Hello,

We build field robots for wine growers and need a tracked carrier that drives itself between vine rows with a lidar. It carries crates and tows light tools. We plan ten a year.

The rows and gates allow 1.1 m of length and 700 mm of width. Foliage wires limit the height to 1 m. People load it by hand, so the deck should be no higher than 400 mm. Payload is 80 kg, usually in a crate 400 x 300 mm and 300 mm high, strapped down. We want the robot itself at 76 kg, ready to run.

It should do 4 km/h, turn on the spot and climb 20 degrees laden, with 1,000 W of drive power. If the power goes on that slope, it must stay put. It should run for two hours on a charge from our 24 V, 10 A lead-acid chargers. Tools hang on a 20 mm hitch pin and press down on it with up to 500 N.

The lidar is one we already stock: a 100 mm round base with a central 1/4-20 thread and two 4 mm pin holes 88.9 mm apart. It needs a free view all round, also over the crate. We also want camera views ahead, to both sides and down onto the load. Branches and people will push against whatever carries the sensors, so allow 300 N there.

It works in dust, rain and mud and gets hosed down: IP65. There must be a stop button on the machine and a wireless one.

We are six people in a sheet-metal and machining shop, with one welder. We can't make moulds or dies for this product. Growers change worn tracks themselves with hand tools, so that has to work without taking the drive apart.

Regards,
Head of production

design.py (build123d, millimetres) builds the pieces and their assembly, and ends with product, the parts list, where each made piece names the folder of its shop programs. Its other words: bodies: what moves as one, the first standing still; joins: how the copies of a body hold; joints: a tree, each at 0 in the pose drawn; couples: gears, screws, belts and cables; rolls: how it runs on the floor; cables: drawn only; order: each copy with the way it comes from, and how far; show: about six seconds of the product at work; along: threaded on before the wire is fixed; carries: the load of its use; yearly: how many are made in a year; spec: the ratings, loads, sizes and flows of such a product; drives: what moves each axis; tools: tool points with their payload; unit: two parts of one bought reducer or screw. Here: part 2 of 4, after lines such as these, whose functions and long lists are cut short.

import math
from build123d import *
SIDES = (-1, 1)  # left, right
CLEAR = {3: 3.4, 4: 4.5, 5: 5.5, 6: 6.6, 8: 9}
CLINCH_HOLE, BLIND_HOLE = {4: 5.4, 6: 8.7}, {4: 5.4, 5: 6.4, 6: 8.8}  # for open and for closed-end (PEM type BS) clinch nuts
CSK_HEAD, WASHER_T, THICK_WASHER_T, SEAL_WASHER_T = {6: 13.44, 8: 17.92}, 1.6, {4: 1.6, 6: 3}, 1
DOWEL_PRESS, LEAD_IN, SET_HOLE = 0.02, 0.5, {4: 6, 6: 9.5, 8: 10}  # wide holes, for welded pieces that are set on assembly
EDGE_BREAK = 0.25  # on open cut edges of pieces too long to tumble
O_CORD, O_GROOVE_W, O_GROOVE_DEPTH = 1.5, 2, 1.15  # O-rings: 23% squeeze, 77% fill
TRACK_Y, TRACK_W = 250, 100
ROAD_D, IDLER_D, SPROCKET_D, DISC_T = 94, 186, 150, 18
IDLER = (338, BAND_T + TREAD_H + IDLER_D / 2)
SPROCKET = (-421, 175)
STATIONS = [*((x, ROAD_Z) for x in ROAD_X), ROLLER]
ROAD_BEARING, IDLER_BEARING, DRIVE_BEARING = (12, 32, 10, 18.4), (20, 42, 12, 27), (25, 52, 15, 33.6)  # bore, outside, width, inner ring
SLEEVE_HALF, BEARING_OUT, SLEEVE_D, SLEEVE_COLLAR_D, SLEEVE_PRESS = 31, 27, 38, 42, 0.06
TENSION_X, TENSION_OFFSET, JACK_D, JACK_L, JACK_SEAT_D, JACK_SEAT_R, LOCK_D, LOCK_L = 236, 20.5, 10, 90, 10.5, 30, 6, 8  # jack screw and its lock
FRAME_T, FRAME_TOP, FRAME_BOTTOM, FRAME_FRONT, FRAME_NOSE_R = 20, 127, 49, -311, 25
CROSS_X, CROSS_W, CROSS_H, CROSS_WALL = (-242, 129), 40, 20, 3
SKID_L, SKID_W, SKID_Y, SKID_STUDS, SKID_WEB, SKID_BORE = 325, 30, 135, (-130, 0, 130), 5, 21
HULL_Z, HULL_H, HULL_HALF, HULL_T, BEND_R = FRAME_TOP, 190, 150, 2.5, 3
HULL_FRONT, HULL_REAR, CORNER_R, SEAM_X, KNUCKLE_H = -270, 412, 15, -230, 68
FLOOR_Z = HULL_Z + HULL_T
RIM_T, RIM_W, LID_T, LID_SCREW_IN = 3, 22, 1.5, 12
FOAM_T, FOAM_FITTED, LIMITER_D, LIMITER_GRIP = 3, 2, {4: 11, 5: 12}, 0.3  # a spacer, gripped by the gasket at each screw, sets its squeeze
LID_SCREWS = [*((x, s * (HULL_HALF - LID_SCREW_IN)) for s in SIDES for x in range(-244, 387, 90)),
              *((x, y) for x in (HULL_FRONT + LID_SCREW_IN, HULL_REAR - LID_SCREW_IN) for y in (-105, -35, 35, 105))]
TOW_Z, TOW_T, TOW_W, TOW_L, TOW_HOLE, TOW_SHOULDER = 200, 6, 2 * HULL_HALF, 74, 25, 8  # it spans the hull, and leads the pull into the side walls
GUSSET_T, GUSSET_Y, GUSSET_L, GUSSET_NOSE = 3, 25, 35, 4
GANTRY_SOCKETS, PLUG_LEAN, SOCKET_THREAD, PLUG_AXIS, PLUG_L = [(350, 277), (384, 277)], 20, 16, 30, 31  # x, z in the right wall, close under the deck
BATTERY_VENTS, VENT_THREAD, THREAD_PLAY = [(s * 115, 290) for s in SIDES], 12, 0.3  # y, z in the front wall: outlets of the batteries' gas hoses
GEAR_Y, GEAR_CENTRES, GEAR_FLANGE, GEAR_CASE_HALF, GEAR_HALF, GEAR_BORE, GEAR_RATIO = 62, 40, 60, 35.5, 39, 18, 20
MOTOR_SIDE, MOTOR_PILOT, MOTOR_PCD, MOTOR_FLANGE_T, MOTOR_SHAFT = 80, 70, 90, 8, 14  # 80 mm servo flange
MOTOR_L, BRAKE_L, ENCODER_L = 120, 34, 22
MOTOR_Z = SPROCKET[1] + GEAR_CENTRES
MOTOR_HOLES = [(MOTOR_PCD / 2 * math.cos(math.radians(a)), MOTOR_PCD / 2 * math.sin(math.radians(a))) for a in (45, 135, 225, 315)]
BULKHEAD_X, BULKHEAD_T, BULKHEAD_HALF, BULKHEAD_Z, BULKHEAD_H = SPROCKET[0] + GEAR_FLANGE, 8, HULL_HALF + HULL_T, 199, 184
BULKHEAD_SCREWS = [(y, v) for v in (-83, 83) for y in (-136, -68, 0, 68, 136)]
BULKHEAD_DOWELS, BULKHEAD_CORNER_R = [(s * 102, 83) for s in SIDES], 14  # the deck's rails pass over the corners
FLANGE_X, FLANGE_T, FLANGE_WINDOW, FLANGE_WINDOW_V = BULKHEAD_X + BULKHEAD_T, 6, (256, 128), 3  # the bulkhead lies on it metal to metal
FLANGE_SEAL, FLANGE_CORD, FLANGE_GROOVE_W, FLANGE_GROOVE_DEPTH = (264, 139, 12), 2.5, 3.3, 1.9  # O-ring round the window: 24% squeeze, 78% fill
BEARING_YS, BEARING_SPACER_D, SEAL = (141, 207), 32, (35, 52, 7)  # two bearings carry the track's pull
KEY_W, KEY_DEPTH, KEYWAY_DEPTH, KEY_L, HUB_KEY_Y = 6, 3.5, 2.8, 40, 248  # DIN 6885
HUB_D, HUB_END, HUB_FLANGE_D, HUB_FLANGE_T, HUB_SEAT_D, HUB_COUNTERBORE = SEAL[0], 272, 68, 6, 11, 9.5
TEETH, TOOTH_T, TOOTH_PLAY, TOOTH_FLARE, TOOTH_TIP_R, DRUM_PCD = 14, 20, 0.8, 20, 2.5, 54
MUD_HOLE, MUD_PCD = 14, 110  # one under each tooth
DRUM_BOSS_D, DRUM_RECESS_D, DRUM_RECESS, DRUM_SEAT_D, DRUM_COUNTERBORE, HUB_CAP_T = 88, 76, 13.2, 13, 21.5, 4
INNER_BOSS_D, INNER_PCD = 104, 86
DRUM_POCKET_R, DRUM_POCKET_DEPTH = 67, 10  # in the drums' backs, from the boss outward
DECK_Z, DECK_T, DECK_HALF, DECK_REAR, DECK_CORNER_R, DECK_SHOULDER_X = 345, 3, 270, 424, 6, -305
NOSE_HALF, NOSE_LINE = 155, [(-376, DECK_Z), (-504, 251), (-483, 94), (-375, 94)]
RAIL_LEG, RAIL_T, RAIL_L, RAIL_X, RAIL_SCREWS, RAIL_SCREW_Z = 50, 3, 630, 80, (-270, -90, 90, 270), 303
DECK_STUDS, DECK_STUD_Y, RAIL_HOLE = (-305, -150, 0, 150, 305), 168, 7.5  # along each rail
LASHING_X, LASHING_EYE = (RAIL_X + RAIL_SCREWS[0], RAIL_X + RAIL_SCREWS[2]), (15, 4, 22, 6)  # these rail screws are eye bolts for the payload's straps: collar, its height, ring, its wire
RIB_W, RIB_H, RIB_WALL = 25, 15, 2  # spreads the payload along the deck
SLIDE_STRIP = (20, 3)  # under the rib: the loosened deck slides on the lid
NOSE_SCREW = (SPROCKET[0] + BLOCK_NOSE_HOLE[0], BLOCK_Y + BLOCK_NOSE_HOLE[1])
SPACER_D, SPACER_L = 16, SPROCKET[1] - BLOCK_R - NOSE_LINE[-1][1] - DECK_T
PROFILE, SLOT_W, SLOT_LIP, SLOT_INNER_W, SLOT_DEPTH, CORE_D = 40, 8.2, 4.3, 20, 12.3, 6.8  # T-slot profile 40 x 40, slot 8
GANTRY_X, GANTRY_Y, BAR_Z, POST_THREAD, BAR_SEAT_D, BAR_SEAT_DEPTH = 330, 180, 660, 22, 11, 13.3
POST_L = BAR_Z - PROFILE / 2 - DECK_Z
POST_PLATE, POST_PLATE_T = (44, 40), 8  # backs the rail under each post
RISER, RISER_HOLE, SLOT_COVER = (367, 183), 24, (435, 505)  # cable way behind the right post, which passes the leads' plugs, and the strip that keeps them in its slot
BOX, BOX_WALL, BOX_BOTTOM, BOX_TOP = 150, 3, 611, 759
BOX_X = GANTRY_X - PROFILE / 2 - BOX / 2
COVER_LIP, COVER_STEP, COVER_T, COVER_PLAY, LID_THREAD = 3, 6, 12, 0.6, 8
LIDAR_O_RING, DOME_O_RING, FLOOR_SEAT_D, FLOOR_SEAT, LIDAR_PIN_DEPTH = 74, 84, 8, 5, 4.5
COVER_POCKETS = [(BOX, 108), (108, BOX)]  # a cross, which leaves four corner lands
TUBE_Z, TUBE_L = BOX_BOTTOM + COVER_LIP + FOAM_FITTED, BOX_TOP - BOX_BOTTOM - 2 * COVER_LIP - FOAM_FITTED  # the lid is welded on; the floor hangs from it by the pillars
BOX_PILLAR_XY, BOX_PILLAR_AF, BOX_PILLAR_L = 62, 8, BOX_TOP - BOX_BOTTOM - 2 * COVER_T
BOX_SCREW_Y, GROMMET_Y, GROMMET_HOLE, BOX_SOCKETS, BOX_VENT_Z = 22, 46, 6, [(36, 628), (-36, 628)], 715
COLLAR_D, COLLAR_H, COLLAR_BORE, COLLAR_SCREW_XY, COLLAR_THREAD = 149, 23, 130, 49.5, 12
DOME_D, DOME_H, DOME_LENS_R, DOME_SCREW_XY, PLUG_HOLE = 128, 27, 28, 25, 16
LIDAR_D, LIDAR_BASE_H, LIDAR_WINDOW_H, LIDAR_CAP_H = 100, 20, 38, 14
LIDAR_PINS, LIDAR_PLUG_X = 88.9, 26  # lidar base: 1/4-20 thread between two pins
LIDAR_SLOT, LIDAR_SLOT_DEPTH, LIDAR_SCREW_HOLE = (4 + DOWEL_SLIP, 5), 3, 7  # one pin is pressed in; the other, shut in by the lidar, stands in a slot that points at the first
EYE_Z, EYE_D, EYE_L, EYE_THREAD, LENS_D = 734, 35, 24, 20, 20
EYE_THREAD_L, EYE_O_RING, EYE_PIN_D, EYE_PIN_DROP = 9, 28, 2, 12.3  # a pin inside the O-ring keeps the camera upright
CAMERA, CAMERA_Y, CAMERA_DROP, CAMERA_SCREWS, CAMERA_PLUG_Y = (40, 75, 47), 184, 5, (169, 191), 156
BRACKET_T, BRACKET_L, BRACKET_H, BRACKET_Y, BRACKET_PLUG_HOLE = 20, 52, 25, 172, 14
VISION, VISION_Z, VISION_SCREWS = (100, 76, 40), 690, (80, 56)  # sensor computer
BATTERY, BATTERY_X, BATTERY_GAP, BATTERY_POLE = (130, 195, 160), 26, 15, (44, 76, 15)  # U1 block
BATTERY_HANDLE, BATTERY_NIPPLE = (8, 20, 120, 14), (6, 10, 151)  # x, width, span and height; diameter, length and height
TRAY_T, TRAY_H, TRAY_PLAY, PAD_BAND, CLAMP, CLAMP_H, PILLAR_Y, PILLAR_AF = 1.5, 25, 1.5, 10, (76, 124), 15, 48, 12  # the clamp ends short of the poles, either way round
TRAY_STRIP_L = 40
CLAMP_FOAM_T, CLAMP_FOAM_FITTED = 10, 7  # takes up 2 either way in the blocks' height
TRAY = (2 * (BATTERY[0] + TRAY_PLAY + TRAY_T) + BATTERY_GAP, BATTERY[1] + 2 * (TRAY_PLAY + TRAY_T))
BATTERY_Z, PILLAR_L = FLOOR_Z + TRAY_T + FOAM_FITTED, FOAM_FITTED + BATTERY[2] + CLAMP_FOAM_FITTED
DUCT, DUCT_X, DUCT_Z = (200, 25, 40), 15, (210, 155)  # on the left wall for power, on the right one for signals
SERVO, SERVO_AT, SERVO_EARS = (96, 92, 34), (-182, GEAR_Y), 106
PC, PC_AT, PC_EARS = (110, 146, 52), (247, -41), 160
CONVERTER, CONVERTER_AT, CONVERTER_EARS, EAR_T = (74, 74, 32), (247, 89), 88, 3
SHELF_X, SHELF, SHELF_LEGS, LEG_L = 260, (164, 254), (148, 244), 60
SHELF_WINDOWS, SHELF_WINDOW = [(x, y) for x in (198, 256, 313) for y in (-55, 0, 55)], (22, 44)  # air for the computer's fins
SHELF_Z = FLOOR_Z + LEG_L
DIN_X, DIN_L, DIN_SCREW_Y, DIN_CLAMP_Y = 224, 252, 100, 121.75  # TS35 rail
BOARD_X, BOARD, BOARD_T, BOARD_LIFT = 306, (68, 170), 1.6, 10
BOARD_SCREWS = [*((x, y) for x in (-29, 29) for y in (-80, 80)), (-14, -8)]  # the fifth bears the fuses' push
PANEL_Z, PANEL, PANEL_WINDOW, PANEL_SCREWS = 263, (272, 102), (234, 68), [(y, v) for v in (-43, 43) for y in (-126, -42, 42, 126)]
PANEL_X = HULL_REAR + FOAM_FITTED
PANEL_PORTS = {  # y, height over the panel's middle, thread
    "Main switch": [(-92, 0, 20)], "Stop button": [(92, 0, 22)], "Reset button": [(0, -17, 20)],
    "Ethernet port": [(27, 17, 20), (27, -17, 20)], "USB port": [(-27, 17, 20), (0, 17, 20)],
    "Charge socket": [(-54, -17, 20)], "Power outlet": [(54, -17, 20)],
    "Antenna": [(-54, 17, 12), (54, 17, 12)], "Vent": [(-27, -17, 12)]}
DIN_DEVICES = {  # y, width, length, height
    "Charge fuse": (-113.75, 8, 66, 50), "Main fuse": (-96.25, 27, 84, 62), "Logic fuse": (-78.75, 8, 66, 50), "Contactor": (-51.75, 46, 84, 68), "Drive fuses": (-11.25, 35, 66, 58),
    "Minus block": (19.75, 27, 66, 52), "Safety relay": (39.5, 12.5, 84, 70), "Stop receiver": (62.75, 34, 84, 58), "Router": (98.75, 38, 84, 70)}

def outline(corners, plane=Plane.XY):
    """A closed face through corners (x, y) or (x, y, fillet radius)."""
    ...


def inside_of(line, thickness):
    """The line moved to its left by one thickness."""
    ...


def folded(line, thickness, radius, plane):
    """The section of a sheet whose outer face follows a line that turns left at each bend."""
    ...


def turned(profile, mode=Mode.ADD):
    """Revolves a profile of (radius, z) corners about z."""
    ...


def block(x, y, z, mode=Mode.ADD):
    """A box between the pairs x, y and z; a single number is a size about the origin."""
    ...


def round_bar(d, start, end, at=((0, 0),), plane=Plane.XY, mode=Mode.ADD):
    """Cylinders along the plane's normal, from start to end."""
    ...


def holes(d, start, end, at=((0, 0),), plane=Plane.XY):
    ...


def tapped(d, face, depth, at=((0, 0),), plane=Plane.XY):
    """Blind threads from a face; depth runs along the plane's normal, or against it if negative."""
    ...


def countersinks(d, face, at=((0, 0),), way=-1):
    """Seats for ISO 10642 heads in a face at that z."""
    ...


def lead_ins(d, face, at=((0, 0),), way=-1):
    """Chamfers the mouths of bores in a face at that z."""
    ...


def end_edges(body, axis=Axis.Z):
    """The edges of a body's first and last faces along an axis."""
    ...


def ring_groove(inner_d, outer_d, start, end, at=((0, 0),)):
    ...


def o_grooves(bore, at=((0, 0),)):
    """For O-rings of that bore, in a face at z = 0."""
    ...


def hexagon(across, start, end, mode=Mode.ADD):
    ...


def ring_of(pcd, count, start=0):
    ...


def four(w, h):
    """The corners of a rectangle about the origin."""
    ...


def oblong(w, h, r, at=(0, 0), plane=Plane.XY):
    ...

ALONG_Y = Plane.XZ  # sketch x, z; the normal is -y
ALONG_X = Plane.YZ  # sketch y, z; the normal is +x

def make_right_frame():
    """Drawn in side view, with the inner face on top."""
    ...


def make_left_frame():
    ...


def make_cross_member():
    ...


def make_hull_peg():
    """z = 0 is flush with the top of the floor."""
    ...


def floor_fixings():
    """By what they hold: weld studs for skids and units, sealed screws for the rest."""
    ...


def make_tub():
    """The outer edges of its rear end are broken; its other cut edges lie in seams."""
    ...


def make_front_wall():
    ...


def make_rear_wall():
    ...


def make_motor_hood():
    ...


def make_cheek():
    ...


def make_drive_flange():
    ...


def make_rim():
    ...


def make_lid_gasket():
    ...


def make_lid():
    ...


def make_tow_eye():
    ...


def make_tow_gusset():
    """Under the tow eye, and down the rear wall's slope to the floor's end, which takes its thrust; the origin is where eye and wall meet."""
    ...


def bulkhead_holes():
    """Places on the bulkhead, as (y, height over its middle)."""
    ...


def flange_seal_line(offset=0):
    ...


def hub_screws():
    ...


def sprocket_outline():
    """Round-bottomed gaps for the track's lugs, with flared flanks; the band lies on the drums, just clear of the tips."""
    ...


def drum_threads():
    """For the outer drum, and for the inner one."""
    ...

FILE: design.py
def make_sprocket():
    with BuildPart() as sprocket:
        extrude(sprocket_outline(), TOOTH_T / 2, both=True)
        holes(HUB_D, -TOOTH_T, TOOTH_T)
        lead_ins(HUB_D, -TOOTH_T / 2, way=1)
        holes(CLEAR[6], -TOOTH_T, TOOTH_T, hub_screws())
        holes(HUB_SEAT_D, TOOTH_T / 2 - HUB_COUNTERBORE, TOOTH_T, hub_screws())
        holes(6, -TOOTH_T, TOOTH_T, drum_threads())
        holes(MUD_HOLE, -TOOTH_T, TOOTH_T, ring_of(MUD_PCD, TEETH, 180 / TEETH))
    return sprocket.part


DRUM_FOOT = (TOOTH_T - TRACK_W) / 2
OUTER_DRUM_BORE = [(DRUM_RECESS_D / 2 + 2, 0), (DRUM_RECESS_D / 2, -2), (DRUM_RECESS_D / 2, -DRUM_RECESS),
                   (HUB_D / 2 + 0.6, -DRUM_RECESS), (HUB_D / 2 + 0.1, -DRUM_RECESS - 0.5), (HUB_D / 2 + 0.1, DRUM_FOOT)]
INNER_DRUM_BORE = [(HUB_FLANGE_D / 2 + 1.1, 0), (HUB_FLANGE_D / 2 + 0.1, -1), (HUB_FLANGE_D / 2 + 0.1, DRUM_FOOT)]  # it runs round the block's neck


def drum_outside(boss_d):
    """From the boss up; z = 0 is the plain face."""
    r = SPROCKET_D / 2
    return [(boss_d / 2, DRUM_FOOT), (boss_d / 2, -DISC_T), (r - 1, -DISC_T), (r, 1 - DISC_T), (r, -0.5), (r - 0.5, 0)]


def drum(boss_d, bore, pcd):
    with BuildPart() as body:
        turned(drum_outside(boss_d) + bore)
        ring_groove(boss_d, 2 * DRUM_POCKET_R, -DISC_T, DRUM_POCKET_DEPTH - DISC_T)
        holes(CLEAR[6], -TRACK_W, 0, ring_of(pcd, 3))
        holes(DRUM_SEAT_D, -DRUM_COUNTERBORE, 0, ring_of(pcd, 3))
    return body.part


def make_sprocket_drum():
    return drum(DRUM_BOSS_D, OUTER_DRUM_BORE, DRUM_PCD)


def make_inner_drum():
    return drum(INNER_BOSS_D, INNER_DRUM_BORE, INNER_PCD)


def hub_cap_profile():
    """From the stem's foot, which clamps the hub and the bearings' inner rings, up to the face at z = 0."""
    stem, r, foot = HUB_D / 2 - 0.05, DRUM_RECESS_D / 2 - 0.5, HUB_END - TRACK_Y - TRACK_W / 2 + DRUM_RECESS - 0.2 - HUB_CAP_T
    return [(stem - 0.5, foot), (stem, foot + 0.5), (stem, -HUB_CAP_T), (r, -HUB_CAP_T), (r, -0.5), (r - 0.5, 0)]


def make_sprocket_cap():
    profile = hub_cap_profile()
    with BuildPart() as cap:
        turned([(CLEAR[8] / 2, profile[0][1]), *profile, (CLEAR[8] / 2, 0)])
        countersinks(8, 0)
    return cap.part


# Deck

def nose_corners():
    """On the deck's underside, at the right: the shoulder, the crease and the chin, between which a facet lies."""
    (crease, _), (chin_x, chin_z) = NOSE_LINE[:2]
    tangent = crease + (BEND_R + DECK_T) * math.tan(math.atan2(DECK_Z - chin_z, crease - chin_x) / 2)
    chin = inside_of(NOSE_LINE, DECK_T)[1]
    return Vector(DECK_SHOULDER_X, DECK_HALF, DECK_Z - DECK_T), Vector(tangent, NOSE_HALF, DECK_Z - DECK_T), Vector(chin[0], NOSE_HALF, chin[1])


def deck_sheet(edge_break):
    """Nose and plate, with their cut edges broken by so much."""
    shoulder, crease, _ = nose_corners()
    right = [(crease.X, crease.Y), (shoulder.X, shoulder.Y), (DECK_REAR, DECK_HALF, DECK_CORNER_R)]
    with BuildPart() as nose:
        extrude(folded([(shoulder.X, DECK_Z), *NOSE_LINE], DECK_T, BEND_R, ALONG_Y), NOSE_HALF, both=True)
        if edge_break:
            lip = nose.faces().filter_by(Axis.X).sort_by(Axis.Z)[0]
            chamfer([*end_edges(nose, Axis.Y), *lip.edges().filter_by(Axis.Y)], edge_break)
    with BuildPart() as deck:
        extrude(outline(right + [(x, -y, *r) for x, y, *r in right[::-1]], Plane.XY.offset(DECK_Z)), -DECK_T)
        if edge_break:
            chamfer(end_edges(deck), edge_break)
        add(nose.part)
        holes(CLEAR[8], DECK_Z - DECK_T, DECK_Z, [(GANTRY_X, s * GANTRY_Y) for s in SIDES])
        holes(RISER_HOLE + 1, DECK_Z - DECK_T, DECK_Z, [RISER])
        holes(SET_HOLE[6], NOSE_LINE[-1][1], NOSE_LINE[-1][1] + DECK_T, [(NOSE_SCREW[0], s * NOSE_SCREW[1]) for s in SIDES])
    return deck.part


def make_deck():
    return deck_sheet(EDGE_BREAK)


def facet_plane(side):
    """The mid-plane of a facet, with x from the crease toward the shoulder."""
    shoulder, crease, chin = (Vector(p.X, side * p.Y, p.Z) for p in nose_corners())
    normal = (shoulder - crease).cross(chin - crease).normalized()
    return Plane(crease + normal * (side * DECK_T / 2), shoulder - crease, normal)


def make_nose_facet():
    corners = [facet_plane(1).to_local_coords(p) for p in nose_corners()]
    with BuildPart() as facet:
        extrude(outline([(p.X, p.Y) for p in corners]), DECK_T / 2, both=True)
    return facet.part


def rail_holes():
    """Alike at both ends: post screws, cable ways and deck studs in the leg under the deck, by diameter; and the screws in the leg on the hull."""
    x, y = GANTRY_X - RAIL_X, GANTRY_Y - HULL_HALF
    top = {SET_HOLE[8]: [(e * x, y) for e in SIDES], RISER_HOLE: [(e * (RISER[0] - RAIL_X), RISER[1] - HULL_HALF) for e in SIDES], SET_HOLE[6]: [(u, DECK_STUD_Y - HULL_HALF) for u in DECK_STUDS]}
    return top, [(u, DECK_Z - DECK_T - RAIL_SCREW_Z) for u in RAIL_SCREWS]


def make_deck_rail():
    top, wall = rail_holes()
    with BuildPart() as rail:
        block(RAIL_L, (0, RAIL_LEG), (0, RAIL_T))
        block(RAIL_L, (0, RAIL_T), (0, RAIL_LEG))
        for d, places in top.items():
            holes(d, 0, RAIL_T, places)
        holes(RAIL_HOLE, -RAIL_T, 0, wall, ALONG_Y)
    return rail.part


def make_deck_rib():
    with BuildPart() as rib:
        block(RAIL_L, RIB_W, RIB_H)
        block(RAIL_L, RIB_W - 2 * RIB_WALL, RIB_H - 2 * RIB_WALL, Mode.SUBTRACT)
    return rib.part


def make_nose_spacer():
    with BuildPart() as spacer:
        round_bar(SPACER_D, 0, SPACER_L)
        holes(SET_HOLE[6], 0, SPACER_L)
    return spacer.part


# Gantry and sensor box

def profile_section():
    """The outline of the T-slot profile and its four corner voids, as corners with radii."""
    h, lip, floor = PROFILE / 2, PROFILE / 2 - SLOT_LIP, PROFILE / 2 - SLOT_DEPTH
    slot = [(SLOT_W / 2, h, 0.5), (SLOT_W / 2, lip, 0.5), (SLOT_INNER_W / 2, lip, 0.5), (SLOT_INNER_W / 2, lip - 2.5, 0.5), (SLOT_W / 2 + 0.5, floor, 0.5)]
    side = [(h, h, 4), *slot, *((-x, y, r) for x, y, r in slot[::-1])]
    void = [(h - 7.5, h - 7.5, 0.5), (h - 2, h - 7.5, 0.5), (h - 2, h - 2, 2), (h - 7.5, h - 2, 0.5)]
    turns = [(1, 0), (0, 1), (-1, 0), (0, -1)]
    return [(x * c - y * s, x * s + y * c, r) for c, s in turns for x, y, r in side], [[(x * c - y * s, x * s + y * c, r) for x, y, r in void] for c, s in turns]


def profile_length(start, end):
    rim, voids = profile_section()
    with BuildPart() as bar:
        extrude(outline(rim, Plane.XY.offset(start)), end - start)
        extrude([outline(void, Plane.XY.offset(start)) for void in voids], end - start, mode=Mode.SUBTRACT)
        holes(CORE_D, start, end)
    return bar.part


def make_post_plate():
    with BuildPart() as plate:
        extrude(oblong(*POST_PLATE, 4), POST_PLATE_T)
        holes(CLEAR[8], 0, POST_PLATE_T)
    return plate.part


def make_post():
    with BuildPart() as post:
        add(profile_length(0, POST_L))
        holes(8, 0, POST_THREAD)
        holes(8, POST_L - POST_THREAD, POST_L)
    return post.part


def crossbar_holes():
    """Screw size and place along the bar of the holes from back to front."""
    return [*((6, s * BOX_SCREW_Y) for s in SIDES), *((5, s * y) for s in SIDES for y in CAMERA_SCREWS)]


def make_crossbar():
    half = GANTRY_Y + PROFILE / 2
    with BuildPart() as bar:
        add(profile_length(-half, half))
        chamfer(end_edges(bar), EDGE_BREAK)
        holes(CORE_D, -PROFILE, PROFILE, [(0, s * GANTRY_Y) for s in SIDES], ALONG_Y)  # key holes over the post screws
        for d, z in crossbar_holes():
            holes(CLEAR[d], -PROFILE, PROFILE, [(0, z)], ALONG_X)
            holes(BAR_SEAT_D, PROFILE / 2 - BAR_SEAT_DEPTH, PROFILE, [(0, z)], ALONG_X)
    return bar.part


def bracket_holes():
    """Diameter, y and z: two screws, and the camera's lead."""
    return [*((CLEAR[5], y - BRACKET_Y, 0) for y in CAMERA_SCREWS), (BRACKET_PLUG_HOLE, CAMERA_PLUG_Y - BRACKET_Y, -CAMERA_DROP / 2)]


def make_camera_bracket():
    with BuildPart() as bracket:
        block(BRACKET_T, BRACKET_L, BRACKET_H)
        for d, y, z in bracket_holes():
            holes(d, -BRACKET_T, BRACKET_T, [(y, z)], ALONG_X)
    return bracket.part


def tube_holes():
    """Diameter, y and height of the holes in the box's rear wall; x and height of those in its right wall."""
    rear = [*((BLIND_HOLE[6], s * BOX_SCREW_Y, BAR_Z - TUBE_Z) for s in SIDES), *((GROMMET_HOLE, s * GROMMET_Y, BAR_Z - TUBE_Z) for s in SIDES),
            *((SOCKET_THREAD + 0.5, y, z - TUBE_Z) for y, z in BOX_SOCKETS), (VENT_THREAD + THREAD_PLAY, 0, BOX_VENT_Z - TUBE_Z)]
    return rear, [(x, VISION_Z - TUBE_Z + v) for x, v in four(*VISION_SCREWS)]


def make_sensor_box():
    rear, right = tube_holes()
    with BuildPart() as tube:
        block(BOX, BOX, (0, TUBE_L))
        block(BOX - 2 * BOX_WALL, BOX - 2 * BOX_WALL, (0, TUBE_L), Mode.SUBTRACT)
        holes(EYE_THREAD + 0.5, -BOX, 0, [(0, EYE_Z - TUBE_Z)], ALONG_X)
        holes(EYE_PIN_D, -BOX, 0, [(0, EYE_Z - TUBE_Z - EYE_PIN_DROP)], ALONG_X)
        for d, y, z in rear:
            holes(d, 0, BOX, [(y, z)], ALONG_X)
        holes(CLEAR[4], -BOX, 0, right, ALONG_Y)
    return tube.part


def make_box_gasket():
    with BuildPart() as gasket:
        extrude(oblong(BOX, BOX, 0.5), FOAM_T)
        block(BOX - 2 * BOX_WALL, BOX - 2 * BOX_WALL, (0, FOAM_T), Mode.SUBTRACT)
    return gasket.part


def spigot_outline():
    side = BOX - 2 * (BOX_WALL + COVER_PLAY)
    return oblong(side, side, 4)


def box_cover():
    """z = 0 is the outer face; a low spigot and four corner lands enter the tube."""
    with BuildPart() as cover:
        block(BOX, BOX, (0, COVER_LIP))
        extrude(spigot_outline(), COVER_T)
        chamfer(cover.faces().sort_by(Axis.Z)[-1].edges(), LEAD_IN)
        for w, h in COVER_POCKETS:
            block(w, h, (COVER_STEP, COVER_T), Mode.SUBTRACT)
    return cover.part


def make_box_lid():
    with BuildPart() as lid:
        add(box_cover())
        tapped(4, COVER_T, -LID_THREAD, four(2 * BOX_PILLAR_XY, 2 * BOX_PILLAR_XY))
        holes(LIDAR_SCREW_HOLE, 0, COVER_T)
        holes(PLUG_HOLE, 0, COVER_T, [(LIDAR_PLUG_X, 0)])
        holes(4 - DOWEL_PRESS, 0, LIDAR_PIN_DEPTH, [(0, LIDAR_PINS / 2)])
        extrude(oblong(*LIDAR_SLOT, LIDAR_SLOT[0] / 2, (0, -LIDAR_PINS / 2)), LIDAR_SLOT_DEPTH, mode=Mode.SUBTRACT)
        o_grooves(LIDAR_O_RING)
    return lid.part


def make_box_floor():
    pillars = four(2 * BOX_PILLAR_XY, 2 * BOX_PILLAR_XY)
    with BuildPart() as floor:
        add(box_cover())
        holes(CLEAR[4], 0, COVER_T, pillars + four(2 * COLLAR_SCREW_XY, 2 * COLLAR_SCREW_XY) + four(2 * DOME_SCREW_XY, 2 * DOME_SCREW_XY))
        holes(FLOOR_SEAT_D, 0, FLOOR_SEAT, pillars)
        o_grooves(DOME_O_RING)
        holes(PLUG_HOLE, 0, COVER_T)
    return floor.part


def collar_outside():
    return [(COLLAR_D / 2 - 1, -COLLAR_H), (COLLAR_D / 2, 1 - COLLAR_H), (COLLAR_D / 2, 0)]


def make_camera_collar():
    with BuildPart() as collar:
        turned([*collar_outside(), (COLLAR_BORE / 2, 0), (COLLAR_BORE / 2, -COLLAR_H)])
        tapped(4, 0, -COLLAR_THREAD, four(2 * COLLAR_SCREW_XY, 2 * COLLAR_SCREW_XY))
    return collar.part


def pillar_thread(d):
    return 3 * d + 2


def pillar(across, length, thread):
    with BuildPart() as bar:
        hexagon(across, 0, length)
        tapped(thread, 0, pillar_thread(thread))
        tapped(thread, length, -pillar_thread(thread))
    return bar.part


def make_box_pillar():
    return pillar(BOX_PILLAR_AF, BOX_PILLAR_L, 4)


# Battery mount and shelf

def make_battery_pillar():
    return pillar(PILLAR_AF, PILLAR_L, 6)


def make_battery_tray():
    x, y, corner = TRAY[0] / 2, TRAY[1] / 2, 2 * TRAY_T
    with BuildPart() as tray:
        extrude(folded([(-x, TRAY_H), (-x, 0), (x, 0), (x, TRAY_H)], TRAY_T, TRAY_T, ALONG_Y), y - 2 * corner, both=True)
        extrude(folded([(-y, TRAY_H), (-y, 0), (y, 0), (y, TRAY_H)], TRAY_T, TRAY_T, ALONG_X), x - 2 * corner, both=True)
        holes(CLEAR[6], 0, TRAY_T, [(0, s * PILLAR_Y) for s in SIDES])
    return tray.part


def foam_pad(w, h, thickness, windows=()):
    with BuildPart() as pad:
        extrude(oblong(w, h, 6), thickness)
        holes(PILLAR_AF + 4, 0, thickness, [(0, s * PILLAR_Y) for s in SIDES])
        for window in windows:
            extrude(window, thickness, mode=Mode.SUBTRACT)
    return pad.part


def make_battery_pad():
    """A band under the rim of each block."""
    w, h = BATTERY[0] - 2 * PAD_BAND, BATTERY[1] - 2 * PAD_BAND
    return foam_pad(2 * BATTERY[0] + BATTERY_GAP, BATTERY[1], FOAM_T, [oblong(w, h, 6, (s * (BATTERY[0] + BATTERY_GAP) / 2, 0)) for s in SIDES])


def make_clamp_pad():
    return foam_pad(CLAMP[0] - 12, CLAMP[1], CLAMP_FOAM_T)


def make_battery_clamp():
    x = CLAMP[0] / 2
    with BuildPart() as clamp:
        extrude(folded([(-x, CLAMP_H), (-x, 0), (x, 0), (x, CLAMP_H)], HULL_T, BEND_R, ALONG_Y), CLAMP[1] / 2, both=True)
        holes(CLEAR[6], 0, HULL_T, [(0, s * PILLAR_Y) for s in SIDES])
    return clamp.part


def make_shelf():
    with BuildPart() as shelf:
        extrude(oblong(*SHELF, 6), HULL_T)
        holes(CLEAR[4], 0, HULL_T, four(*SHELF_LEGS))
        holes(CLINCH_HOLE[4], 0, HULL_T, [(DIN_X - SHELF_X, s * DIN_SCREW_Y) for s in SIDES])
        holes(4.2, 0, HULL_T, [(BOARD_X - SHELF_X + x, y) for x, y in BOARD_SCREWS])
        extrude([oblong(*SHELF_WINDOW, 6, (x - SHELF_X, y)) for x, y in SHELF_WINDOWS], HULL_T, mode=Mode.SUBTRACT)
    return shelf.part


def make_safety_board():
    with BuildPart() as board:
        block(*BOARD, (0, BOARD_T))
        holes(3.2, 0, BOARD_T, BOARD_SCREWS)
    return board.part


# Standard parts

def screw(d, length, head, socket):
    """head: the corners above the shank; socket: across flats, floor and top."""
    with BuildPart() as bolt:
        turned([(0, -length), (d / 2 - 0.1 * d, -length), (d / 2, 0.1 * d - length), *head, (0, head[-1][1])])
        hexagon(*socket, Mode.SUBTRACT)
    return bolt.part


def make_cap_screw(d, length):
    r, key = {3: (2.75, 2.5), 4: (3.5, 3), 5: (4.25, 4), 6: (5, 5), 6.35: (4.75, 4.76), 8: (6.5, 6)}[d]
    return screw(d, length, [(d / 2, 0), (r, 0), (r, 0.9 * d), (0.9 * r, d)], (key, 0.45 * d, d))


def make_button_screw(d, length):
    r, high, key = {4: (3.8, 2.2, 2.5), 5: (4.75, 2.75, 3), 6: (5.25, 3.3, 4), 8: (7, 4.4, 5)}[d]
    return screw(d, length, [(d / 2, 0), (r, 0), (r, 0.15 * high), (0.85 * r, 0.75 * high, 0.4 * r), (0.6 * key, high)], (key, 0.3 * high, high))


def make_countersunk_screw(d, length):
    return screw(d, length, [(d / 2, (d - CSK_HEAD[d]) / 2), (CSK_HEAD[d] / 2, 0)], ({6: 4, 8: 5}[d], -0.44 * d, 0))


def make_set_screw(d, length, tip):
    """z = 0 is its top; tip: the diameter of its flat point."""
    with BuildPart() as bolt:
        turned([(0, -length), (tip / 2, -length), (d / 2, (d - tip) / 2 - length), (d / 2, 0), (0, 0)])
        hexagon(d / 2, -0.5 * d, 0, Mode.SUBTRACT)
    return bolt.part


def make_lashing_eye():
    collar, high, ring, wire = LASHING_EYE
    with BuildPart() as eye:
        turned([(0, -12), (2.4, -12), (3, -11.4), (3, 0), (collar / 2, 0), (collar / 2, high - 1), (collar / 2 - 1, high), (0, high)])
        with Locations(Pos(0, 0, high + ring / 2) * Rot(90, 0, 0)):
            Torus(ring / 2, wire / 2)
    return eye.part


def make_nut(d, across, high, collar=0):
    with BuildPart() as nut:
        hexagon(across, 0, high)
        if collar:
            round_bar(0.94 * across, high, high + collar)
        holes(d, 0, high + collar)
    return nut.part


def make_clinch_nut(d):
    body, high = {4: (7.9, 2), 6: (11, 4)}[d]
    with BuildPart() as nut:
        round_bar(body, 0, high)
        round_bar(CLINCH_HOLE[d], -0.9, 0)
        holes(d, -0.9, high)
    return nut.part


BLIND_NUTS = {4: (7.95, 5.2, 11.2, 7.1), 5: (8.75, 6, 11.2, 7.1), 6: (11.1, 7.8, 14.3, 8)}  # flange, barrel, length, thread


def make_blind_nut(d):
    flange, barrel, length, depth = BLIND_NUTS[d]
    with BuildPart() as nut:
        round_bar(BLIND_HOLE[d], -0.9, 0)
        round_bar(flange, 0, 2)
        round_bar(barrel, 0, length - 0.9)
        tapped(d, -0.9, depth)
    return nut.part


def make_weld_stud(d, length):
    """ISO 13918 PT, as welded."""
    with BuildPart() as stud:
        add(make_pin(d, 0, length))
        round_bar(d + 1.5, 0, 0.8)
    return stud.part


def make_pin(d, start, end):
    """Dowel, stud or threaded rod."""
    with BuildPart() as pin:
        turned([(0, start), (d / 2, start), (d / 2, end - 0.5), (d / 2 - 0.5, end), (0, end)])
    return pin.part


def make_ring(bore, outside, width):
    with BuildPart() as ring:
        round_bar(outside, 0, width)
        holes(bore, 0, width)
    return ring.part


def make_inner_ring(bearing):
    return make_ring(bearing[0], bearing[3], bearing[2])


def make_outer_ring(bearing):
    return make_ring(bearing[3] + 0.1, bearing[1], bearing[2])


def make_washer(d):
    return make_ring(*{6: (6.4, 12), 8: (8.4, 16)}[d], WASHER_T)


def make_thick_washer(d):
    return make_ring(*{4: (4.3, 12), 6: (6.4, 17)}[d], THICK_WASHER_T[d])


def make_seal_washer(d):
    return make_ring(d + 0.2, {4: 7, 6: 11, 8: 14}[d], SEAL_WASHER_T)


def make_limiter(d):
    return make_ring(d + 0.3, LIMITER_D[d], FOAM_FITTED)


def make_retaining_ring(groove, _, thickness, band, lug):
    """Band and lugs stand out from the groove's floor, inward if negative."""
    gap = groove / 8
    with BuildPart() as ring:
        add(make_ring(*sorted((groove, groove + 2 * lug)), thickness))
        block((0, groove), gap + 2 * abs(lug), (0, thickness), Mode.INTERSECT)
        add(make_ring(*sorted((groove, groove + 2 * band)), thickness))
        block((0, groove), gap, (0, thickness), Mode.SUBTRACT)
        holes(2, 0, thickness, [((groove + lug) / 2 - 0.6, s * (gap + abs(lug)) / 2) for s in SIDES])
    return ring.part


def make_key():
    with BuildPart() as key:
        extrude(oblong(KEY_W, KEY_L, KEY_W / 2), KEY_W)
    return key.part


def make_shaft_seal():
    lip, rim, width = SEAL[0] / 2 - 0.02, SEAL[1] / 2, SEAL[2]
    with BuildPart() as seal:
        turned([(rim, 0), (rim, width), (lip, width), (lip, width - 1), (lip + 1.2, width - 2), (lip, 2), (lip + 1.5, 0.5), (lip + 3, 0.5), (lip + 3, width - 2), (rim - 2, width - 2), (rim - 2, 0)])
    return seal.part


def make_o_ring(bore):
    with BuildPart() as ring:
        Torus((bore + O_CORD) / 2, O_CORD / 2)
    return ring.part


def make_flange_o_ring():
    """A round O-ring, as it lies in the oblong groove."""
    path = flange_seal_line().outer_wire()
    with BuildPart() as ring:
        with BuildSketch(Plane(path @ 0, z_dir=path % 0)):
            Circle(FLANGE_CORD / 2)
        sweep(path=path)
    return ring.part


def make_grommet():
    with BuildPart() as grommet:
        turned([(1.5, 1), (3.8, 1), (3.8, 0), (GROMMET_HOLE / 2, 0), (GROMMET_HOLE / 2, -BOX_WALL), (3.8, -BOX_WALL), (3.2, -BOX_WALL - 1.5), (1.5, -BOX_WALL - 1.5)])
    return grommet.part


def make_cable_bush():
    with BuildPart() as bush:
        turned([(5.5, -1.5), (RISER_HOLE / 2 + 2, -1.5), (RISER_HOLE / 2 + 2, 0), (RISER_HOLE / 2, 0), (RISER_HOLE / 2, RAIL_T + DECK_T), (5.5, RAIL_T + DECK_T)])
    return bush.part


def make_cable_duct():
    length, deep, high = DUCT
    with BuildPart() as duct:
        block(length, high, (0, deep))
        block(length, high - 2.4, (1.2, deep - 1.2), Mode.SUBTRACT)
    return duct.part


def make_tray_strip():
    with BuildPart() as strip:
        block(TRAY_STRIP_L, (-FOAM_T, 0), (8, TRAY_H - 2))
    return strip.part


def make_slide_strip():
    with BuildPart() as strip:
        block(RAIL_L, SLIDE_STRIP[0], (-SLIDE_STRIP[1], 0))
    return strip.part


def make_battery_vent():
    """A hose nipple, of the size of the battery's, that goes through the wall from outside; its head holds a sintered disc."""
    nipple, neck = BATTERY_NIPPLE[0] / 2, VENT_THREAD / 2
    with BuildPart() as vent:
        turned([(0, -20), (nipple, -20), (nipple, -10), (neck, -10), (neck, 0), (8.5, 0), (8.5, 8, 1.5), (0, 8)])
        holes(4, -20, 5)
    return vent.part


def make_slot_cover():
    """Fills the mouth of a slot; x = 0 is the profile's face."""
    with BuildPart() as strip:
        block((0.5 - SLOT_LIP, 0), SLOT_W, SLOT_COVER)
        block((-SLOT_LIP, -1), SLOT_W - 2, SLOT_COVER, Mode.SUBTRACT)
    return strip.part


def make_gantry_socket():
    """M12 round connector; it goes through the wall from outside."""
    with BuildPart() as socket:
        add(make_panel_part(SOCKET_THREAD, 14, [(6, 0), (6, 13), (0, 13)]))
        hexagon(19, 0, 4)
    return socket.part


def make_gantry_plug():
    """Angled; its coupling nut is on z, and its cable leaves along x."""
    with BuildPart() as plug:
        turned([(6, 5), (7.5, 5), (7.5, 18), (6.5, 19), (6.5, PLUG_AXIS + 6.5, 3), (0, PLUG_AXIS + 6.5), (0, 13), (6, 13)])
        round_bar(10, 0, PLUG_L, [(0, PLUG_AXIS)], ALONG_X)
    return plug.part


def make_shelf_leg():
    return pillar(7, LEG_L, 4)

# Bought drive units. The motor's z runs along its shaft from the flange; the gearbox's x points to the motor.

def make_motor():
    with BuildPart() as motor:
        extrude(oblong(MOTOR_SIDE, MOTOR_SIDE, 4), -MOTOR_L)
        for u, v in four(MOTOR_SIDE, MOTOR_SIDE):  # room for the flange screws
            extrude(oblong(30, 30, 6, (u, v), Plane.XY.offset(-MOTOR_L)), MOTOR_L - MOTOR_FLANGE_T, mode=Mode.SUBTRACT)
        round_bar(MOTOR_PILOT - 0.04, 0, 3)
        block(24, (MOTOR_SIDE / 2, MOTOR_SIDE / 2 + 9.5), (-MOTOR_L, 30 - MOTOR_L))  # socket for the phases
        holes(CLEAR[6], -MOTOR_FLANGE_T, 0, MOTOR_HOLES)
        holes(42, 12 - MOTOR_L, -14)
        holes(15.1, -MOTOR_L, 3)
    return motor.part


def make_motor_brake():
    with BuildPart() as brake:
        round_bar(68, -BRAKE_L, 0)
        holes(54, -9, 0)
        holes(15.1, -BRAKE_L, 0)
        round_bar(7, -BRAKE_L - 6, -BRAKE_L, [(-29.5, 0)])  # socket
    return brake.part


def make_motor_encoder():
    with BuildPart() as encoder:
        round_bar(50, -ENCODER_L, 0)
        holes(42, 4 - ENCODER_L, 0)
        round_bar(11, -ENCODER_L - 6, -ENCODER_L, [(16, 0)])  # socket
    return encoder.part


def make_motor_rotor():
    with BuildPart() as rotor:
        round_bar(MOTOR_SHAFT, 0, 35)
        block(5, (0, MOTOR_SHAFT / 2 + 2), (10, 32))  # key
        round_bar(15, -MOTOR_L - BRAKE_L - 10, 0)
        round_bar(41, 16 - MOTOR_L, -18)  # magnets
        round_bar(52, -MOTOR_L - 7, -MOTOR_L - 2)  # brake disc
        round_bar(38, -MOTOR_L - BRAKE_L - 10, -MOTOR_L - BRAKE_L - 9)  # code disc
    return rotor.part


WORM_AT = [(GEAR_CENTRES, 0)]


def make_gearbox():
    with BuildPart() as case:
        extrude(oblong(100, 100, 26), GEAR_CASE_HALF, both=True)
        round_bar(58, -50, 50, WORM_AT, ALONG_X)
        for y in ((-50, -43), (64.5, 71.5)):  # mounting pads
            block(90, y, 71)
        for x in (-35, 0, 35):  # ribs
            block((x - 2.5, x + 2.5), (0, 65), 71)
        extrude(oblong(MOTOR_SIDE + 4, MOTOR_SIDE + 4, 4, WORM_AT[0], ALONG_X.offset(GEAR_FLANGE)), -14)
        round_bar(MOTOR_PILOT - 0.04, GEAR_FLANGE, GEAR_FLANGE + 3, WORM_AT, ALONG_X)
        holes(6, GEAR_FLANGE - 11, GEAR_FLANGE, [(GEAR_CENTRES + u, v) for u, v in MOTOR_HOLES], ALONG_X)
        for d, half in ((76, 20), (55, 33), (30.1, 36)):  # wheel room, bearing seats, seals
            holes(d, -half, half)
        for d, span in ((34, (-34, 34)), (47, (-46, -34)), (47, (34, 46)), (25.1, (0, GEAR_FLANGE + 3))):
            holes(d, *span, WORM_AT, ALONG_X)
    return case.part


def make_gearbox_cover():
    """Shuts the hollow output on its free side."""
    with BuildPart() as cover:
        turned([(21, 0), (23, 0), (23, 6.5, 2), (0, 6.5), (0, 5), (21, 5)])
    return cover.part


def make_worm():
    """In the motor's frame; the thread is left plain."""
    nose = BULKHEAD_T + GEAR_FLANGE
    with BuildPart() as worm:
        round_bar(16, BULKHEAD_T, nose + 45.5)
        round_bar(24.96, BULKHEAD_T, nose - 26)
        round_bar(24.96, nose + 30, nose + 45.5)
        for e in SIDES:  # collars between its bearings
            round_bar(30, nose + e * 30, nose + e * 33.95)
        holes(MOTOR_SHAFT, 0, 35.2)
        block(5, (0, MOTOR_SHAFT / 2 + 2.3), (0, 35.2), Mode.SUBTRACT)
    return worm.part


def make_worm_wheel():
    with BuildPart() as wheel:
        round_bar(29.96, -GEAR_HALF, GEAR_HALF)
        round_bar(36, -19.9, 19.9)
        round_bar(63.6, -10, 10)
        holes(GEAR_BORE, -GEAR_HALF, GEAR_HALF)
        block((0, GEAR_BORE / 2 + KEYWAY_DEPTH), KEY_W, 2 * GEAR_HALF, Mode.SUBTRACT)
    return wheel.part


# Bought electrics

def cased_unit(size, ears, along_x, fins):
    """A finned case on a base plate with two ears."""
    x, y, z = size
    with BuildPart() as unit:
        block(x, y, (0, z))
        block(ears + 12 if along_x else x, y if along_x else ears + 12, (0, EAR_T))
        holes(SET_HOLE[4], 0, EAR_T, [(e * ears / 2, 0) if along_x else (0, e * ears / 2) for e in SIDES])
        for k in range(fins):
            block((8 + 8 * k - x / 2, 12 + 8 * k - x / 2), y, (z - 6, z), Mode.SUBTRACT)
    return unit.part


SERVO_PLUGS = {"supply": (-36, 20), "encoder": (-16, 10), "motor": (0, 15), "CAN": (16, 10), "brake": (29.5, 7), "stop": (40.5, 10)}  # y, width
SERVO_PLUG_X, PLUG_H = 39, 7
PC_PLUGS = {"supply": -60, "CAN left": -44, "CAN right": -30, "USB 1": -14, "USB 2": 2, "watchdog": 22, "remote": 36, "Ethernet": 50}
CONVERTER_PLUGS = {"in": 10, "out": -14}


def make_servo_drive():
    with BuildPart() as drive:
        add(cased_unit(SERVO, SERVO_EARS, False, 8))
        for y, w in SERVO_PLUGS.values():
            block((SERVO_PLUG_X - 7, SERVO_PLUG_X + 7), (y - w / 2, y + w / 2), (SERVO[2], SERVO[2] + PLUG_H))
    return drive.part


def make_computer():
    with BuildPart() as pc:
        add(cased_unit(PC, PC_EARS, False, 12))
        for y in PC_PLUGS.values():
            block((PC[0] / 2, PC[0] / 2 + PLUG_H), (y - 5, y + 5), (26, 38))
    return pc.part


def make_converter():
    with BuildPart() as converter:
        add(cased_unit(CONVERTER, CONVERTER_EARS, True, 7))
        for y in CONVERTER_PLUGS.values():
            block((24, 36), (y - 7, y + 7), (CONVERTER[2], CONVERTER[2] + PLUG_H))
    return converter.part


def make_battery():
    (x, y, high), (middle, width, span, rise), (nipple, reach, level) = BATTERY_POLE, BATTERY_HANDLE, BATTERY_NIPPLE
    with BuildPart() as battery:
        extrude(oblong(BATTERY[0] - 1, BATTERY[1] - 1, 5), BATTERY[2] - 18)
        extrude(oblong(*BATTERY[:2], 6, plane=Plane.XY.offset(BATTERY[2])), -18)
        for s in SIDES:  # M6 poles under their boots
            block((x - 9, x + 9), (s * y - 9, s * y + 9), (BATTERY[2], BATTERY[2] + high))
        strap = [(span / 2, BATTERY[2]), (span / 2, BATTERY[2] + rise), (-span / 2, BATTERY[2] + rise), (-span / 2, BATTERY[2])]
        extrude(folded(strap, 2, 8, ALONG_X.offset(middle)), width / 2, both=True)  # carrying strap; it pulls up for the hand
        round_bar(nipple, -BATTERY[1] / 2, -BATTERY[1] / 2 - reach, [(0, level)], ALONG_Y)  # the cells' common gas outlet
    return battery.part


def make_din_rail():
    half = [(13.5, 0), (13.5, 6.5), (17.5, 6.5), (17.5, 7.5), (12.5, 7.5), (12.5, 1)]
    with BuildPart() as rail:
        extrude(outline(half + [(-x, z) for x, z in half[::-1]], ALONG_Y), DIN_L / 2, both=True)
        holes(CLEAR[4], 0, 1, [(0, s * DIN_SCREW_Y) for s in SIDES])
    return rail.part


def make_din_device(width, length, height):
    """A rail-mounted case with a terminal shoulder at each end; its foot hooks under the TS35 rail's lips."""
    with BuildPart() as device:
        block(length, width, (3, height - 14))
        block(length - 32, width - 2, (3, height))
        block(32, width, (0, 7.5), Mode.SUBTRACT)
        block(35.1, width, (6.45, 7.5), Mode.SUBTRACT)
    return device.part


def make_panel_part(thread, depth, face):
    """A round unit that goes through the panel from outside; face: its corners there."""
    with BuildPart() as part:
        turned([(0, -depth), (thread / 2 - 2, -depth), (thread / 2 - 2, -10), (thread / 2, -10), (thread / 2, 0), *face])
    return part.part


def make_panel_socket(mouth):
    with BuildPart() as socket:
        add(make_panel_part(20, 24, [(12.5, 0), (12.5, 3), (10, 3), (10, 10), (0, 10)]))
        extrude(oblong(*mouth, plane=Plane.XY.offset(10)), -12, mode=Mode.SUBTRACT)
    return socket.part


def make_stop_contact():
    with BuildPart() as contact:
        block(30, 40, (0, 32))
        holes(22, 0, 12)
    return contact.part


def make_main_switch():
    with BuildPart() as switch:
        extrude(oblong(44, 44, 8), -36)
        round_bar(20, 0, 12)
        block(18, 5, (12, 34))  # key
        round_bar(12, -44, -36, [(0, -12), (0, 12)])
    return switch.part


# Bought sensors

def make_lidar_base():
    with BuildPart() as base:
        round_bar(LIDAR_D, 0, LIDAR_BASE_H)
        holes(24.1, 11, LIDAR_BASE_H)  # motor and bearing
        holes(6.35, 0, 9)
        holes(4, 0, 5.5, [(0, s * LIDAR_PINS / 2) for s in SIDES])
        round_bar(13, -12, 0, [(LIDAR_PLUG_X, 0)])
    return base.part


def make_lidar_rotor():
    with BuildPart() as rotor:
        round_bar(24, 11, LIDAR_BASE_H + 2)
        round_bar(86, LIDAR_BASE_H + 2, LIDAR_BASE_H + LIDAR_WINDOW_H - 2)
        for s in SIDES:  # sending and receiving lenses
            holes(24, -LIDAR_D, -30, [(s * 15, LIDAR_BASE_H + LIDAR_WINDOW_H / 2)], ALONG_X)
    return rotor.part


def make_lidar_cap():
    with BuildPart() as cap:
        turned([(0, 0), (LIDAR_D / 2, 0), (LIDAR_D / 2, LIDAR_CAP_H, 2), (0, LIDAR_CAP_H)])
    return cap.part


def make_lens(d, radius, seat):
    """A glass cap of that diameter and curvature, on a seat that lies below z = 0."""
    with BuildPart() as lens:
        with Locations((0, 0, -math.sqrt(radius ** 2 - d ** 2 / 4))):
            Sphere(radius)
        round_bar(d + 20, -2 * radius, 0, mode=Mode.SUBTRACT)
        round_bar(d, -seat, 0)
    return lens.part


def make_front_camera():
    with BuildPart() as camera:
        turned([(0, -40), (9, -40), (9, -EYE_THREAD_L), (EYE_THREAD / 2, -EYE_THREAD_L), (EYE_THREAD / 2, 0), (EYE_D / 2, 0), (EYE_D / 2 - 1, EYE_L, 2),
                (LENS_D / 2, EYE_L), (LENS_D / 2, EYE_L - 3), (0, EYE_L - 3)])
        o_grooves(EYE_O_RING)
        round_bar(EYE_PIN_D - 0.03, 0.5 - BOX_WALL, 0, [(0, -EYE_PIN_DROP)])
    return camera.part


SIDE_CAMERA_HOLES = [(s * CAMERA_DROP, y - CAMERA_Y) for s in SIDES for y in CAMERA_SCREWS]  # alike either way up


def make_side_camera():
    deep, long, high = CAMERA
    with BuildPart() as camera:
        extrude(oblong(deep, high, 5), long / 2, both=True)
        holes(LENS_D, long / 2 - 3, long / 2)
        holes(5, deep / 2 - 10, deep / 2, SIDE_CAMERA_HOLES, ALONG_X)
        round_bar(6, deep / 2, deep / 2 + 6, [(0, CAMERA_PLUG_Y - CAMERA_Y)], ALONG_X)  # its lead is moulded in
    return camera.part


DOME_LENS_D, DOME_LENS_DROP = 50, COLLAR_H + 26.5


def make_dome_camera():
    with BuildPart() as camera:
        with BuildSketch(Plane.XZ):
            with Locations((0, -COLLAR_H)):
                Ellipse(DOME_D / 2, DOME_H)
                Rectangle(DOME_D, DOME_D, align=(Align.MIN, Align.MAX), mode=Mode.INTERSECT)
        revolve(axis=Axis.Z)
        round_bar(DOME_D, -COLLAR_H, 0)
        round_bar(13, 0, 12)
        holes(DOME_LENS_D, -DOME_D, 6 - DOME_LENS_DROP)
        holes(4, -9, 0, four(2 * DOME_SCREW_XY, 2 * DOME_SCREW_XY))
    return camera.part


VISION_PLUGS = {"supply": (24, 22), "Ethernet": (8, 22), "lidar": (-8, 22), "front": (-24, 6), "right": (40, -20), "left": (24, -20), "dome": (0, -20)}  # x, height


def make_sensor_computer():
    """z = 0 lies on the box's wall."""
    with BuildPart() as computer:
        extrude(oblong(*VISION[:2], 4), VISION[2] - PLUG_H)
        holes(4, 0, 10, four(*VISION_SCREWS))
        for name, (x, y) in VISION_PLUGS.items():
            if name in ("supply", "Ethernet", "lidar"):
                block((x - 5, x + 5), (y - 5, y + 5), (VISION[2] - PLUG_H, VISION[2]))
            else:  # MCX: a camera's 5 mm plug passes the grommet's hole
                round_bar(5, VISION[2] - PLUG_H, VISION[2], [(x, y)])
    return computer.part


# Places

def out(side, x, y, z):
    """A frame at that distance from the middle, whose z points outward."""
    return Pos(x, side * y, z) * Rot(-90 * side, 0, 0)


def both(x, y, z):
    return [out(s, x, y, z) for s in SIDES]


FLIP, DOWN, UPRIGHT = Rot(0, 180, 0), Rot(180, 0, 0), Rot(90, 0, 0)
REARWARD = ALONG_X.location
FORWARD = REARWARD * FLIP
ENDS = (Location(), FLIP)

if __name__ == "__main__":
    hubs = [out(s, x, TRACK_Y, z) for s in SIDES for x, z in STATIONS]
    idlers, shafts = both(IDLER[0], TRACK_Y, IDLER[1]), both(SPROCKET[0], 0, SPROCKET[1])
    faces = [end * Pos(0, 0, TRACK_W / 2) for end in ENDS]
    outer_drums, inner_drums = ([shaft * Pos(0, 0, TRACK_Y) * face for shaft in shafts] for face in faces)
    drum_seats = [face * Pos(x, y, -DRUM_COUNTERBORE) for pair in zip(outer_drums, inner_drums) for face, pcd in zip(pair, (DRUM_PCD, INNER_PCD)) for x, y in ring_of(pcd, 3)]
    drive_seats = [shaft * Pos(0, 0, y) for shaft in shafts for y in BEARING_YS]
    road_seats = [hub * end * Pos(0, 0, BEARING_OUT - ROAD_BEARING[2]) for hub in hubs for end in ENDS]
    idler_seats = [hub * end * Pos(0, 0, BEARING_OUT - IDLER_BEARING[2]) for hub in idlers for end in ENDS]
    jacks = [Pos(0, s * (TRACK_Y - TENSION_OFFSET), IDLER[1]) for s in SIDES]
    motors = [Pos(BULKHEAD_X + BULKHEAD_T, s * GEAR_Y, MOTOR_Z) * FORWARD for s in SIDES]
    gears = [Pos(SPROCKET[0], s * GEAR_Y, SPROCKET[1]) * UPRIGHT for s in SIDES]
    hub_caps = [shaft * Pos(0, 0, HUB_END - hub_cap_profile()[0][1]) for shaft in shafts]
    hull, rim, bulkhead = Pos(0, 0, HULL_Z), Pos(0, 0, HULL_Z + HULL_H), Pos(BULKHEAD_X, 0, BULKHEAD_Z) * REARWARD
    lid, flange = rim * Pos(0, 0, RIM_T + FOAM_FITTED), Pos(FLANGE_X, 0, BULKHEAD_Z) * REARWARD
    rear, panel = Pos(HULL_REAR, 0, PANEL_Z) * REARWARD, Pos(PANEL_X + HULL_T, 0, PANEL_Z) * REARWARD
    ports = {name: [panel * Pos(y, v) for y, v, _ in places] for name, places in PANEL_PORTS.items()}
    behind = Pos(0, 0, -HULL_T) * FLIP
    shelf, rail = Pos(SHELF_X, 0, SHELF_Z), Pos(DIN_X, 0, SHELF_Z + HULL_T)
    clamp = Pos(BATTERY_X, 0, FLOOR_Z + TRAY_T + PILLAR_L)
    box_floor, box_top = Pos(BOX_X, 0, BOX_BOTTOM), Pos(BOX_X, 0, BOX_TOP)
    box_rear, box_right = Pos(BOX_X + BOX / 2, 0, 0) * REARWARD, Pos(BOX_X, BOX / 2 - BOX_WALL, VISION_Z) * UPRIGHT
    box_corners, collar_screws = four(2 * BOX_PILLAR_XY, 2 * BOX_PILLAR_XY), four(2 * COLLAR_SCREW_XY, 2 * COLLAR_SCREW_XY)
    eye = Pos(BOX_X - BOX / 2, 0, EYE_Z) * FORWARD
    cameras = both(GANTRY_X - PROFILE / 2 - BRACKET_T - CAMERA[0] / 2, CAMERA_Y, BAR_Z - CAMERA_DROP)
    bar_seat = Pos(GANTRY_X + PROFILE / 2 - BAR_SEAT_DEPTH, 0, BAR_Z) * REARWARD
    sockets = [(out(1, x, HULL_HALF, z), box_rear * Pos(*at)) for (x, z), at in zip(GANTRY_SOCKETS, BOX_SOCKETS)]  # supply, then Ethernet: on the hull and on the box
    plugs = [(on_hull * Rot(0, 0, -90 - s * PLUG_LEAN), on_box) for s, (on_hull, on_box) in zip(SIDES, sockets)]
    box_vent, in_box = box_rear * Pos(0, BOX_VENT_Z), Pos(0, 0, -BOX_WALL) * FLIP
    vents = [Pos(HULL_FRONT, y, z) * FORWARD for y, z in BATTERY_VENTS]
    strips = [*((a, 0, TRAY[0]) for a in (90, 270)), *((a, s * (BATTERY[0] + BATTERY_GAP) / 2, TRAY[1]) for a in (0, 180) for s in SIDES)]
    fixings, bores = floor_fixings(), bulkhead_holes()
    deck_studs = [Pos(RAIL_X + x, s * DECK_STUD_Y, DECK_Z - DECK_T) * DOWN for s in SIDES for x in DECK_STUDS]
    post_seats = [Pos(GANTRY_X, s * GANTRY_Y, DECK_Z - DECK_T - RAIL_T) * DOWN for s in SIDES]
    nose_seats = [Pos(NOSE_SCREW[0], s * NOSE_SCREW[1], NOSE_LINE[-1][1]) * DOWN for s in SIDES]
    rail_screws = [(s, RAIL_X + x) for s in SIDES for x in RAIL_SCREWS]

    def each(piece, places):
        return [place * piece for place in places]

    def spread(frame, points, z=0, turn=Location()):
        return [frame * Pos(u, v, z) * turn for u, v in points]

    def raised(places, z):
        return [place * Pos(0, 0, z) for place in places]

    def din(name):
        y, *size = DIN_DEVICES[name]
        return rail * Pos(0, y) * make_din_device(*size)

    cross_seats, skid_seats = spread(hull, fixings["cross"], -CROSS_H, DOWN), spread(hull, fixings["skid"], -SKID_WEB, DOWN)
    sealed = {  # seats of the screws that pass through a wall of the hull or the sensor box, each on a sealing washer
        "chassis": spread(hull, fixings["cross"], HULL_T), "pillar": spread(hull, fixings["battery"], 0, DOWN), "leg": spread(hull, fixings["shelf"], 0, DOWN),
        "block": spread(bulkhead, bores["block"], BULKHEAD_T), "collar": spread(box_floor, collar_screws, COVER_STEP),
        "floor": spread(box_floor, box_corners, FLOOR_SEAT, DOWN), "computer": spread(box_right, four(*VISION_SCREWS), -BOX_WALL, FLIP)}
    heads = {name: raised(seats, SEAL_WASHER_T) for name, seats in sealed.items()}

    assembly = Compound(children=[
        hull * make_tub(),  # Tub-1
        hull * make_front_wall(),  # Front wall-1
        hull * make_rear_wall(),  # Rear wall-1
        hull * make_motor_hood(),  # Motor hood-1
        flange * make_drive_flange(),  # Drive flange-1
        *each(make_cheek(), [Pos(0, s * (HULL_HALF + HULL_T / 2), HULL_Z) * UPRIGHT for s in SIDES]),  # Cheek
        rim * make_rim(),  # Rim-1
        Pos(HULL_REAR, 0, TOW_Z) * make_tow_eye(),  # Tow eye-1
        *each(make_tow_gusset(), [Pos(HULL_REAR, s * GUSSET_Y, TOW_Z) * UPRIGHT for s in SIDES]),  # Tow gusset
        *each(make_hull_peg(), [Pos(x, 0, FLOOR_Z) for x in CROSS_X]),  # Hull peg
        *each(make_weld_stud(6, 16), spread(hull, fixings["skid"], 0, DOWN)),  # Skid stud
        *each(make_weld_stud(4, 12), spread(hull, fixings["units"], HULL_T)),  # Unit stud
        *each(make_seal_washer(4), sealed["leg"] + sealed["collar"] + sealed["floor"] + sealed["computer"]),  # Sealing washer M4
        *each(make_seal_washer(6), sealed["pillar"]),  # Sealing washer M6
        *each(make_seal_washer(8), sealed["block"] + sealed["chassis"]),  # Sealing washer M8
        *each(make_clinch_nut(6), spread(flange, BULKHEAD_SCREWS, FLANGE_T)),  # Flange nut
        *each(make_pin(6, 0, 12), spread(flange, BULKHEAD_DOWELS, FLANGE_T, FLIP)),  # Flange dowel
        *each(make_blind_nut(6), [out(s, x, HULL_HALF - HULL_T, RAIL_SCREW_Z) * FLIP for s, x in rail_screws]),  # Wall nut
        *each(make_blind_nut(5), spread(rim, LID_SCREWS, 0, DOWN)),  # Rim nut
        *each(make_blind_nut(4), spread(rear, PANEL_SCREWS, -HULL_T, FLIP)),  # Rear wall nut
        *each(make_battery_vent(), vents),  # Battery vent
        *each(make_nut(VENT_THREAD, 15, 3), [vent * behind for vent in vents]),  # Vent nut
        *each(make_gantry_socket(), sockets[0]),  # Gantry socket
        *each(make_gantry_socket(), sockets[1]),  # Network socket
        *each(make_nut(SOCKET_THREAD, 19, 3), [*(on_hull * behind for on_hull, _ in sockets), *(on_box * in_box for _, on_box in sockets)]),  # Socket nut
        *each(make_gantry_plug(), plugs[0]),  # Gantry plug
        *each(make_gantry_plug(), plugs[1]),  # Network plug
        *each(make_cable_duct(), [out(s, DUCT_X, HULL_HALF - HULL_T, z) * FLIP for s, z in zip(SIDES, DUCT_Z)]),  # Cable duct
        rim * Pos(0, 0, RIM_T + (FOAM_FITTED - FOAM_T) / 2) * make_lid_gasket(),  # Lid gasket-1
        *each(make_limiter(5), spread(rim, LID_SCREWS, RIM_T)),  # Lid spacer
        lid * make_lid(),  # Lid-1
        *each(make_button_screw(5, 12), spread(lid, LID_SCREWS, LID_T)),  # Lid screw

        Pos(0, -TRACK_Y) * UPRIGHT * make_left_frame(),  # Left frame-1
        Pos(0, TRACK_Y) * UPRIGHT * make_right_frame(),  # Right frame-1
        *each(make_cross_member(), [Pos(x, 0, FRAME_TOP - CROSS_H / 2) for x in CROSS_X]),  # Cross member
